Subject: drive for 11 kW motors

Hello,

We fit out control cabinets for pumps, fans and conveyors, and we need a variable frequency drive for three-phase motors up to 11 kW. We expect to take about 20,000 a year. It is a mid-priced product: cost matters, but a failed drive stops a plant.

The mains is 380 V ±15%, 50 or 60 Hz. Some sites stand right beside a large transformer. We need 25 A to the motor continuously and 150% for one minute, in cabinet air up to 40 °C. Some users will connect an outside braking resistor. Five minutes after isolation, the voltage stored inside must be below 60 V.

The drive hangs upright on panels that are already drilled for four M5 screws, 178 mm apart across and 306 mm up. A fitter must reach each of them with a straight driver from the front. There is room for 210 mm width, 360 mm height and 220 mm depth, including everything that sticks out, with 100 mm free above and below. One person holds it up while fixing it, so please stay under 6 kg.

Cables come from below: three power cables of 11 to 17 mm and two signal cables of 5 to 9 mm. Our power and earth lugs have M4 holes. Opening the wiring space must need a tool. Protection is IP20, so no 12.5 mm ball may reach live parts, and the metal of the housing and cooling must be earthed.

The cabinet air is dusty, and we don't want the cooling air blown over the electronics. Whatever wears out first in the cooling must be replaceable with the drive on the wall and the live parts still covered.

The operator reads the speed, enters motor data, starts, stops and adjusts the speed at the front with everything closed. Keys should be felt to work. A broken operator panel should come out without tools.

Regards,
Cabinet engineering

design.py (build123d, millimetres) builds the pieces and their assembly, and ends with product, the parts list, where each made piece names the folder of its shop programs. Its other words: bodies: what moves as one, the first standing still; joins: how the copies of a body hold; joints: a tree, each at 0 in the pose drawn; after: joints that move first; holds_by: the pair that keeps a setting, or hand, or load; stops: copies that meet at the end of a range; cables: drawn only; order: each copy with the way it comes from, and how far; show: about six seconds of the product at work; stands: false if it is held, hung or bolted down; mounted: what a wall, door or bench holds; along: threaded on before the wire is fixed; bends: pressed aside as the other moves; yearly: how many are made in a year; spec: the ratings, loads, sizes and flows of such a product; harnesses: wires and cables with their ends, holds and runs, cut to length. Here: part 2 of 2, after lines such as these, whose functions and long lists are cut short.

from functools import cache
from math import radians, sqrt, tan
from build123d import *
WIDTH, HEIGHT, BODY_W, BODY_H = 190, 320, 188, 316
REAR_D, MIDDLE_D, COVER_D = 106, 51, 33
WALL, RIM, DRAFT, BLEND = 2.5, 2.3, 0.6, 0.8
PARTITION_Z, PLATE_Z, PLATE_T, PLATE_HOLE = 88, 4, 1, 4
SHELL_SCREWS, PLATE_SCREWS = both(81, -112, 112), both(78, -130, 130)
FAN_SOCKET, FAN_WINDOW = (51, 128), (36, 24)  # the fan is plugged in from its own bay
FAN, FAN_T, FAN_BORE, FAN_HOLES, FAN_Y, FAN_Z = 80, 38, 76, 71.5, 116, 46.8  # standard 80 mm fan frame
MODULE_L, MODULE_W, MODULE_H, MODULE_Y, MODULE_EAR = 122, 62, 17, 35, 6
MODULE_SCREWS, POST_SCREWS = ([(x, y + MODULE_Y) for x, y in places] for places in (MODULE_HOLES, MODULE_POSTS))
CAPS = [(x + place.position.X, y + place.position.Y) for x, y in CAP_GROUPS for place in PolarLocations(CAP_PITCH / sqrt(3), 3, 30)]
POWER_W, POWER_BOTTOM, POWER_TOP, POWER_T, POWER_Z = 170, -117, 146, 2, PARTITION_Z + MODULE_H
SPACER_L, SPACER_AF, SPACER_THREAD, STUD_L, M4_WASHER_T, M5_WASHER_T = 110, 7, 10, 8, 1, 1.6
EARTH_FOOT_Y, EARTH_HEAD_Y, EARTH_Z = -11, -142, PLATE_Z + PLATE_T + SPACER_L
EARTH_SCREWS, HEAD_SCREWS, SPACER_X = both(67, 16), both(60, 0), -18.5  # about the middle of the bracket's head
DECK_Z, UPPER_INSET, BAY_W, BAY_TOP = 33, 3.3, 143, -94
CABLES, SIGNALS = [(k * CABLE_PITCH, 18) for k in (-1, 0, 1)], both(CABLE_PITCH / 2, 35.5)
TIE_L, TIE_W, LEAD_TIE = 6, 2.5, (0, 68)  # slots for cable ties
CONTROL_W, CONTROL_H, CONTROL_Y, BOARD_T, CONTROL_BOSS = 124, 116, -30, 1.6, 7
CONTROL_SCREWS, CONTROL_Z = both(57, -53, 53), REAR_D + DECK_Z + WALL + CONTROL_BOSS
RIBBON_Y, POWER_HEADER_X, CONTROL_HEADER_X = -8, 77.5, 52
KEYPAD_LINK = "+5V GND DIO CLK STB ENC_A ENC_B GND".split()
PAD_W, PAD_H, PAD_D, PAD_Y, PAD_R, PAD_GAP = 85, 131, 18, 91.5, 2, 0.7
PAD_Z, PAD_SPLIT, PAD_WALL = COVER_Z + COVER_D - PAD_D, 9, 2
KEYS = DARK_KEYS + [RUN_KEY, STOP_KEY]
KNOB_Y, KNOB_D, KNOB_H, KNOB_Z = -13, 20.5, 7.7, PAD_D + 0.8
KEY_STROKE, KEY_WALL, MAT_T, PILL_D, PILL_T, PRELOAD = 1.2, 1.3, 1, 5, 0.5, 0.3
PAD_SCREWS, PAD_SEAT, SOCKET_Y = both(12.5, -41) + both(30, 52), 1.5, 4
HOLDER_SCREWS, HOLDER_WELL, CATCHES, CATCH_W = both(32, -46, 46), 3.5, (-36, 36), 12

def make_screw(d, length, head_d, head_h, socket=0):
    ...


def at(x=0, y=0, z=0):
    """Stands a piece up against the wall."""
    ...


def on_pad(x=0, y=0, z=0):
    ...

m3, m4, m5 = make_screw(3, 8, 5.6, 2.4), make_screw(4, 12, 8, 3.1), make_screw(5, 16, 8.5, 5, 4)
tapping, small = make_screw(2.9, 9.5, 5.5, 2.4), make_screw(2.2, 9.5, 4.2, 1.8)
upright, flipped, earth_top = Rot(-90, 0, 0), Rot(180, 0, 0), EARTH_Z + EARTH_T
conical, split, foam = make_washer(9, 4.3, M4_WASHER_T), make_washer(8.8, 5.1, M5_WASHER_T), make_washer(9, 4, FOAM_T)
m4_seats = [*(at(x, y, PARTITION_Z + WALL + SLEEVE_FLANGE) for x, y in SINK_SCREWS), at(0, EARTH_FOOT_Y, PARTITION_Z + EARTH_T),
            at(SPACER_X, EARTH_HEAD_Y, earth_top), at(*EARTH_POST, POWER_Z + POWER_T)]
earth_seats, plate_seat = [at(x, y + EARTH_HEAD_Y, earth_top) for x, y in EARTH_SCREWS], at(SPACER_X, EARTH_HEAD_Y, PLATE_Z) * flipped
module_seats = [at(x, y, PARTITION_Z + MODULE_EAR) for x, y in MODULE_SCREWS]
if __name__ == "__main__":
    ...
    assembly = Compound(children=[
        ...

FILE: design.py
        *[at(x, y, POWER_Z + POWER_T) * small for x, y in POST_SCREWS],  # Post screw
        *[seat * conical for seat in (*m4_seats, *earth_seats, plate_seat)],  # Lock washer M4
        *[seat * Pos(Z=M4_WASHER_T) * m4 for seat in m4_seats],  # Screw M4
        *[seat * Pos(Z=M4_WASHER_T) * make_screw(4, 6, 8, 3.1) for seat in earth_seats],  # Earth screw
        plate_seat * Pos(Z=M4_WASHER_T) * make_screw(4, 8, 7.6, 2.2, 2.5),  # Plate screw-1
        *[seat * split for seat in module_seats],  # Lock washer M5
        *[seat * Pos(Z=M5_WASHER_T) * m5 for seat in module_seats],  # Module screw
        *[at(x, y, PLATE_Z) * flipped * tapping for x, y in PLATE_SCREWS],  # Tapping screw
        *[on_pad(x, y, 2 - WALL - HOLDER_WELL) * tapping for x, y in HOLDER_SCREWS],  # Tapping screw
        *[at(x, EARTH_HEAD_Y, earth_top) * tapping for x, _ in HEAD_SCREWS],  # Tapping screw
        *[on_pad(x, y, PAD_SPLIT - BOARD_T - PAD_SEAT) * flipped * small for x, y in PAD_SCREWS],  # Keypad screw
    ])


def spot(x, y, z):
    return list(at(x, y, z).position)


def copies(name, first, last):
    return [f"{name}-{k}" for k in range(first, last + 1)]


def made(folder, material, finish):
    return {"folder": folder, "material": material, "finish": finish}


def put(names, way, travel):
    return {"put": [names] if isinstance(names, str) else names, "from": way, "travel": travel}


def m4_thread(start, end, male=False):
    return {"male": male, "d": 4, "pitch": 0.7, "from": [0, 0, start], "to": [0, 0, end]}


FRONT, BACK, LEFT, RIGHT, UP, DOWN = [0, -1, 0], [0, 1, 0], [-1, 0, 0], [1, 0, 0], [0, 0, 1], [0, 0, -1]
CASE, STEEL, CHARCOAL, SLATE = "PC-ABS V0", "galvanised steel DX51D", "#38373b plastic", "#3e3d50 plastic"
KEY_COPIES = copies("Key", 1, 6) + ["Run key-1", "Stop key-1"]
CANS, BANDS = copies("Bus capacitor", 1, len(CAPS)), copies("Foam band", 1, len(CAPS))
GROMMETS = copies("Cable grommet", 1, len(CABLES)) + copies("Signal grommet", 1, len(SIGNALS))
KEY_JOINTS = ["escape", "enter", "function", "shift", "up", "down", "run", "stop"]
FAN_UNIT, ENCODER_UNIT = "axial fan 80 x 80 x 38, 24 V 10 W", "rotary encoder EC11, 20 detents, flatted shaft 10 mm from the body, 5 mm bush"
BLOCK_UNIT = "barrier terminal block 10 x M4, 12 mm pitch, 57 A 600 V, with mounting ears, clip-on cover and one link"

product = {
    "name": "Variable frequency drive, 11 kW",
    "yearly": 20000,
    "pieces": {
        "Rear shell": made("rear_shell", CASE, CHARCOAL),
        "Middle shell": made("middle_shell", CASE, CHARCOAL),
        "Front cover": made("front_cover", CASE, SLATE),
        "Fan cover": made("fan_cover", CASE, CHARCOAL),
        "Cable plate": made("cable_plate", CASE, CHARCOAL),
        "Keypad holder": made("keypad_holder", CASE, SLATE),
        "Keypad back": made("keypad_back", CASE, SLATE),
        "Keypad front": made("keypad_front", CASE, SLATE),
        "Knob": made("knob", "ABS", SLATE),
        "Key": made("key", "ABS", "#202124 plastic"),
        "Run key": made("key", "ABS", "#14c48f plastic"),
        "Stop key": made("key", "ABS", "#e01f35 plastic"),
        "Key mat": made("key_mat", "silicone", "light grey rubber"),
        "Window": made("window", "PC", "dark grey clear"),
        "Face film": made("face_film", "PC", "#a9a9ab plastic"),
        "Label": made("label", "PET", "white plastic"),
        "Back plate": made("back_plate", STEEL, "zinc steel"),
        "Earth bracket": made("earth_bracket", STEEL, "zinc steel"),
        "Heat sink": made("heat_sink", "aluminium 6063-T6", "aluminium"),
        "Power board": made("power_board", "FR4", "green"),
        "Control board": made("control_board", "FR4", "green"),
        "Keypad board": made("keypad_board", "FR4", "black"),
        "Power module": {"bought": "IGBT power module 1200 V 50 A with rectifier, brake and thermistor, 122 x 62", "finish": "white plastic", "grams": 300},
        "Bus capacitor": {"bought": "snap-in electrolytic capacitor 1000 uF 400 V 105 C, 4.5 A ripple, 35 x 80", "finish": "black plastic", "grams": 105},
        "Foam band": {"bought": "self-adhesive EPDM foam tape 6 x 2.5, 115 long", "finish": "black foam", "material": "foam"},
        "Terminal block": {"bought": BLOCK_UNIT, "finish": "black plastic", "grams": 110},
        "Terminal cover": {"bought": BLOCK_UNIT, "finish": "clear", "grams": 3},
        "Reactor link": {"bought": BLOCK_UNIT, "finish": "copper", "grams": 5},
        "Cable grommet": {"bought": "membrane grommet M25, for cables of 11 to 17", "finish": "black rubber", "material": "rubber"},
        "Signal grommet": {"bought": "membrane grommet M16, for cables of 5 to 9", "finish": "black rubber", "material": "rubber"},
        "Fan": {"bought": FAN_UNIT, "finish": "black plastic", "grams": 120},
        "Fan rotor": {"bought": FAN_UNIT, "finish": "black plastic", "grams": 55},
        "Encoder": {"bought": ENCODER_UNIT, "finish": "zinc steel", "grams": 3},
        "Encoder shaft": {"bought": ENCODER_UNIT, "finish": "aluminium", "grams": 1},
        "Contact pill": {"bought": "conductive carbon rubber pill 5 x 0.5", "finish": "black rubber", "material": "silicone", "grams": 0.02},
        "Foam washer": {"bought": "EPDM foam washer 4 x 9 x 4", "finish": "black foam", "material": "foam"},
        "Earth spacer": {"bought": "hexagon spacer M4 x 110, 7 across flats, tapped at both ends", "finish": "zinc steel", "grams": 35,
                         "threads": [m4_thread(0, SPACER_THREAD), m4_thread(SPACER_L, SPACER_L - SPACER_THREAD)]},
        "Earth post": {"bought": "hexagon spacer M4 x 17, 7 across flats, male and female", "finish": "zinc steel", "grams": 5,
                       "threads": [m4_thread(0, -STUD_L, True), m4_thread(MODULE_H, MODULE_H - SPACER_THREAD)]},
        "Sleeve": {"bought": "flanged steel compression limiter 4.5 x 7 x 2.5, flange 12 x 1", "finish": "zinc steel", "grams": 1.2},
        "Lock washer M4": {"bought": "conical lock washer DIN 6796, 4.3 x 9 x 1", "finish": "zinc steel", "grams": 0.4},  # drawn pressed flat
        "Lock washer M5": {"bought": "split lock washer DIN 7980, 5.1 x 8.8 x 1.6", "finish": "zinc steel", "grams": 0.5},  # drawn pressed flat
        "Insert": {"bought": "INSERT M3x6"},
        "Short insert": {"bought": "INSERT M3x4"},
        "Screw M3": {"bought": "ISO7045 M3x8"},
        "Block screw": {"bought": "ISO7045 M3x12"},
        "Screw M4": {"bought": "ISO7045 M4x12"},
        "Earth screw": {"bought": "ISO7045 M4x6"},
        "Plate screw": {"bought": "ISO7380 M4x8"},
        "Module screw": {"bought": "ISO4762 M5x16"},
        "Tapping screw": {"bought": "TAPPING 2.9x9.5"},
        "Post screw": {"bought": "TAPPING 2.2x9.5"},
        "Keypad screw": {"bought": "TAPPING 2.2x9.5"},
    },
    "bodies": {"case": ["Rear shell-1"], "rotor": ["Fan rotor-1"], "knob": ["Knob-1", "Encoder shaft-1"],
               **{joint: [copy] for joint, copy in zip(KEY_JOINTS, KEY_COPIES)}},
    "joins": [
        *[[copy, "Rear shell-1", "press"] for copy in copies("Insert", 1, 10)],  # all inserts are knurled and set in hot
        *[[copy, "Middle shell-1", "press"] for copy in copies("Insert", 11, 14) + copies("Short insert", 1, 2)],
        *[[copy, "Power board-1", "solder"] for copy in ["Power module-1", "Terminal block-1", *CANS]],
        *[[can, "Power board-1", "glue"] for can in CANS],  # bedded in silicone
        *[[band, can, "glue"] for band, can in zip(BANDS, CANS)],  # self-adhesive
        *[[copy, "Cable plate-1", "snap"] for copy in GROMMETS], ["Terminal cover-1", "Terminal block-1", "snap"],
        *[["Key mat-1", copy, "overmould"] for copy in copies("Contact pill", 1, 8)],
        ["Encoder-1", "Keypad board-1", "solder"],  # by pins and lugs that are not drawn
        ["Knob-1", "Encoder shaft-1", "press"],
        ["Window-1", "Keypad front-1", "glue"], ["Face film-1", "Keypad front-1", "glue"], ["Label-1", "Rear shell-1", "glue"],  # self-adhesive
        ["Front cover-1", "Middle shell-1", "snap"], ["Fan cover-1", "Rear shell-1", "snap"], ["Keypad back-1", "Keypad holder-1", "snap"],
    ],
    "joints": [
        {"name": "fan", "type": "hinge", "on": "case", "moves": "rotor", "at": spot(0, FAN_Y + FAN_T / 2, FAN_Z), "axis": UP},  # turned by its own motor
        {"name": "speed", "type": "hinge", "on": "case", "moves": "knob", "at": on_pad(0, KNOB_Y, PAD_SPLIT + 4).position, "axis": BACK,
         "holds_by": ["Encoder-1", "Encoder shaft-1"]},  # the encoder's detents
        *[{"name": joint, "type": "slide", "on": "case", "moves": joint, "at": on_pad(x, y, PAD_D - 1).position, "axis": BACK, "range": [0, KEY_STROKE]}
          for joint, (x, y) in zip(KEY_JOINTS, KEYS)],
    ],
    "stops": [{"joint": joint, "at": 0, "between": [copy, "Keypad front-1"]} for joint, copy in zip(KEY_JOINTS, KEY_COPIES)],
    "bends": [["Key mat-1", copy] for copy in KEY_COPIES],  # each dome buckles under its key and returns it
    "order": [
        {"put": ["Rear shell-1"]},
        put(copies("Insert", 1, 10), FRONT, 20),
        put("Heat sink-1", BACK, 100), put(copies("Sleeve", 1, 4), FRONT, 30), put(copies("Lock washer M4", 1, 4), FRONT, 30), put(copies("Screw M4", 1, 4), FRONT, 30),
        {"group": "back", "steps": [{"put": ["Back plate-1"]}, put("Earth spacer-1", FRONT, 10), put("Lock washer M4-10", BACK, 10), put("Plate screw-1", BACK, 20)]},
        put("@back", BACK, 120), put(copies("Tapping screw", 1, 4), BACK, 20),
        put(["Earth bracket-1", "Earth post-1"], FRONT, 40), put(copies("Lock washer M4", 5, 6) + copies("Lock washer M4", 8, 9), FRONT, 30),
        put(copies("Screw M4", 5, 6) + copies("Earth screw", 1, 2) + copies("Tapping screw", 9, 10), FRONT, 40),
        {"group": "power", "steps": [{"put": ["Power board-1"]}, put(["Terminal block-1", "Terminal cover-1", "Reactor link-1"], FRONT, 40),
                                     put(["Power module-1", *CANS], BACK, 20), put(copies("Post screw", 1, 4), FRONT, 40), put(BANDS, BACK, 80)]},
        put("@power", FRONT, 100),  # on a film of thermal grease that is not drawn
        put([*copies("Lock washer M5", 1, 4), "Lock washer M4-7"], FRONT, 50), put(copies("Module screw", 1, 4), FRONT, 60),
        put([*copies("Screw M3", 1, 4), *copies("Block screw", 1, 2), "Screw M4-7"], FRONT, 40),
        put(copies("Foam washer", 1, 4), UP, 60), put(["Fan-1", "Fan rotor-1"], UP, 60), put("Fan cover-1", UP, 30),
        {"group": "middle", "steps": [{"put": ["Middle shell-1"]}, put(copies("Insert", 11, 14), FRONT, 30), put(copies("Short insert", 1, 2), DOWN, 15)]},
        put("@middle", FRONT, 50), put(copies("Screw M3", 5, 8), FRONT, 70),
        put("Control board-1", FRONT, 30), put(copies("Screw M3", 9, 12), FRONT, 30),
        put("Keypad holder-1", FRONT, 30), put(copies("Tapping screw", 5, 8), FRONT, 40),
        {"group": "entry", "steps": [{"put": ["Cable plate-1"]}, put(GROMMETS, DOWN, 15)]},
        put("@entry", FRONT, 60),
        {"group": "mat", "steps": [{"put": ["Key mat-1"]}, put(copies("Contact pill", 1, 8), BACK, 10)]},  # they leave the mould as one
        {"group": "display", "steps": [{"put": ["Keypad board-1"]}, put(["Encoder-1", "Encoder shaft-1"], FRONT, 20)]},
        {"group": "keypad", "steps": [
            {"put": ["Keypad front-1"]}, put("Window-1", FRONT, 10), put("Face film-1", FRONT, 10), put(KEY_COPIES, BACK, 20), put("@mat", BACK, 20),
            put("@display", BACK, 30), put("Keypad back-1", BACK, 20), put(copies("Keypad screw", 1, 4), BACK, 20), put("Knob-1", FRONT, 20)]},
        put("@keypad", FRONT, 40), put("Front cover-1", FRONT, 70), put(copies("Screw M3", 13, 14), DOWN, 15), put("Label-1", RIGHT, 10),
    ],
    "harnesses": [  # mains, motor, earth and signal cables are the installer's
        {"name": "Fan lead", "after": "Foam washer-4",
         "ends": {"fan": {"on": "Fan-1", "by": "lead", "at": spot(FAN / 2, FAN_Y + 30, FAN_Z - 26), "out": RIGHT}, "power": {"board": "Power board-1", "ref": "J3"}},
         "runs": [["fan", 120, spot(64, FAN_Y + 8, FAN_Z - 26), spot(62, FAN_Y + 30, FAN_Z), spot(*FAN_SOCKET, PARTITION_Z - 12), "power"]],  # the fan lifts out still plugged
         "wires": [["+24V", "fan.1", "power.1", "AWG24 red", 0.42], ["FAN_LOW", "fan.2", "power.2", "AWG24 black", 0.42]]},
        {"name": "Ribbon", "after": "Screw M3-12",
         "ends": {"power": {"board": "Power board-1", "ref": "J2", "exit": LEFT}, "control": {"board": "Control board-1", "ref": "J1", "exit": RIGHT}},
         "runs": [["power", 70, spot(CONTROL_W / 2 + 6, RIBBON_Y, REAR_D + DECK_Z), "control"]],
         "cables": [{"kind": "ribbon 20-way", "from": "power", "to": "control", "amps": 0.3}]},
        {"name": "Keypad link", "after": "Screw M3-12",
         "ends": {"control": {"board": "Control board-1", "ref": "J2"}, "keypad": {"board": "Keypad board-1", "ref": "J1"}},
         "holds": {"tray": {"tie": "Middle shell-1", "at": spot(*LEAD_TIE, REAR_D + DECK_Z + WALL + 2.4), "along": UP}},
         "runs": [["control", 50, spot(0, 46, CONTROL_Z + 10), "tray", 110, spot(24, 95, CONTROL_Z), spot(5, 120, CONTROL_Z), "keypad"]],
         "wires": [[net, f"control.{k}", f"keypad.{k}", f"AWG26 {colour}", 0.15]
                   for k, (net, colour) in enumerate(zip(KEYPAD_LINK, "red black white yellow green blue violet black".split()), 1)]},
    ],
    "show": [
        {"light": True, "seconds": 0.6},
        {"move": {"run": KEY_STROKE}, "seconds": 0.4}, {"move": {"run": 0}, "seconds": 0.3},
        {"move": {"speed": 270, "fan": 1080}, "seconds": 2}, {"move": {"fan": 3240}, "seconds": 2, "steady": True},
        {"move": {"stop": KEY_STROKE, "fan": 3600}, "seconds": 0.5}, {"move": {"stop": 0}, "seconds": 0.3},
    ],
    "stands": False,
    "mounted": ["Rear shell-1"],
    # The watts are the motor's rating; the drive's own loss is about 300 W
    "spec": {"volts": 380, "watts": 11000, "ip": 20, "size": [WIDTH, PAD_Z + KNOB_Z + KNOB_H, HEIGHT], "grams": 5000,
             "mates": [["Earth bracket-1", "M4"]],
             "flows": [{"of": "air", "in": spot(0, 5 - BODY_H / 2, FAN_Z - 19), "out": spot(20, FAN_Y + FAN_T - 1, FAN_Z + 20)}]},
}
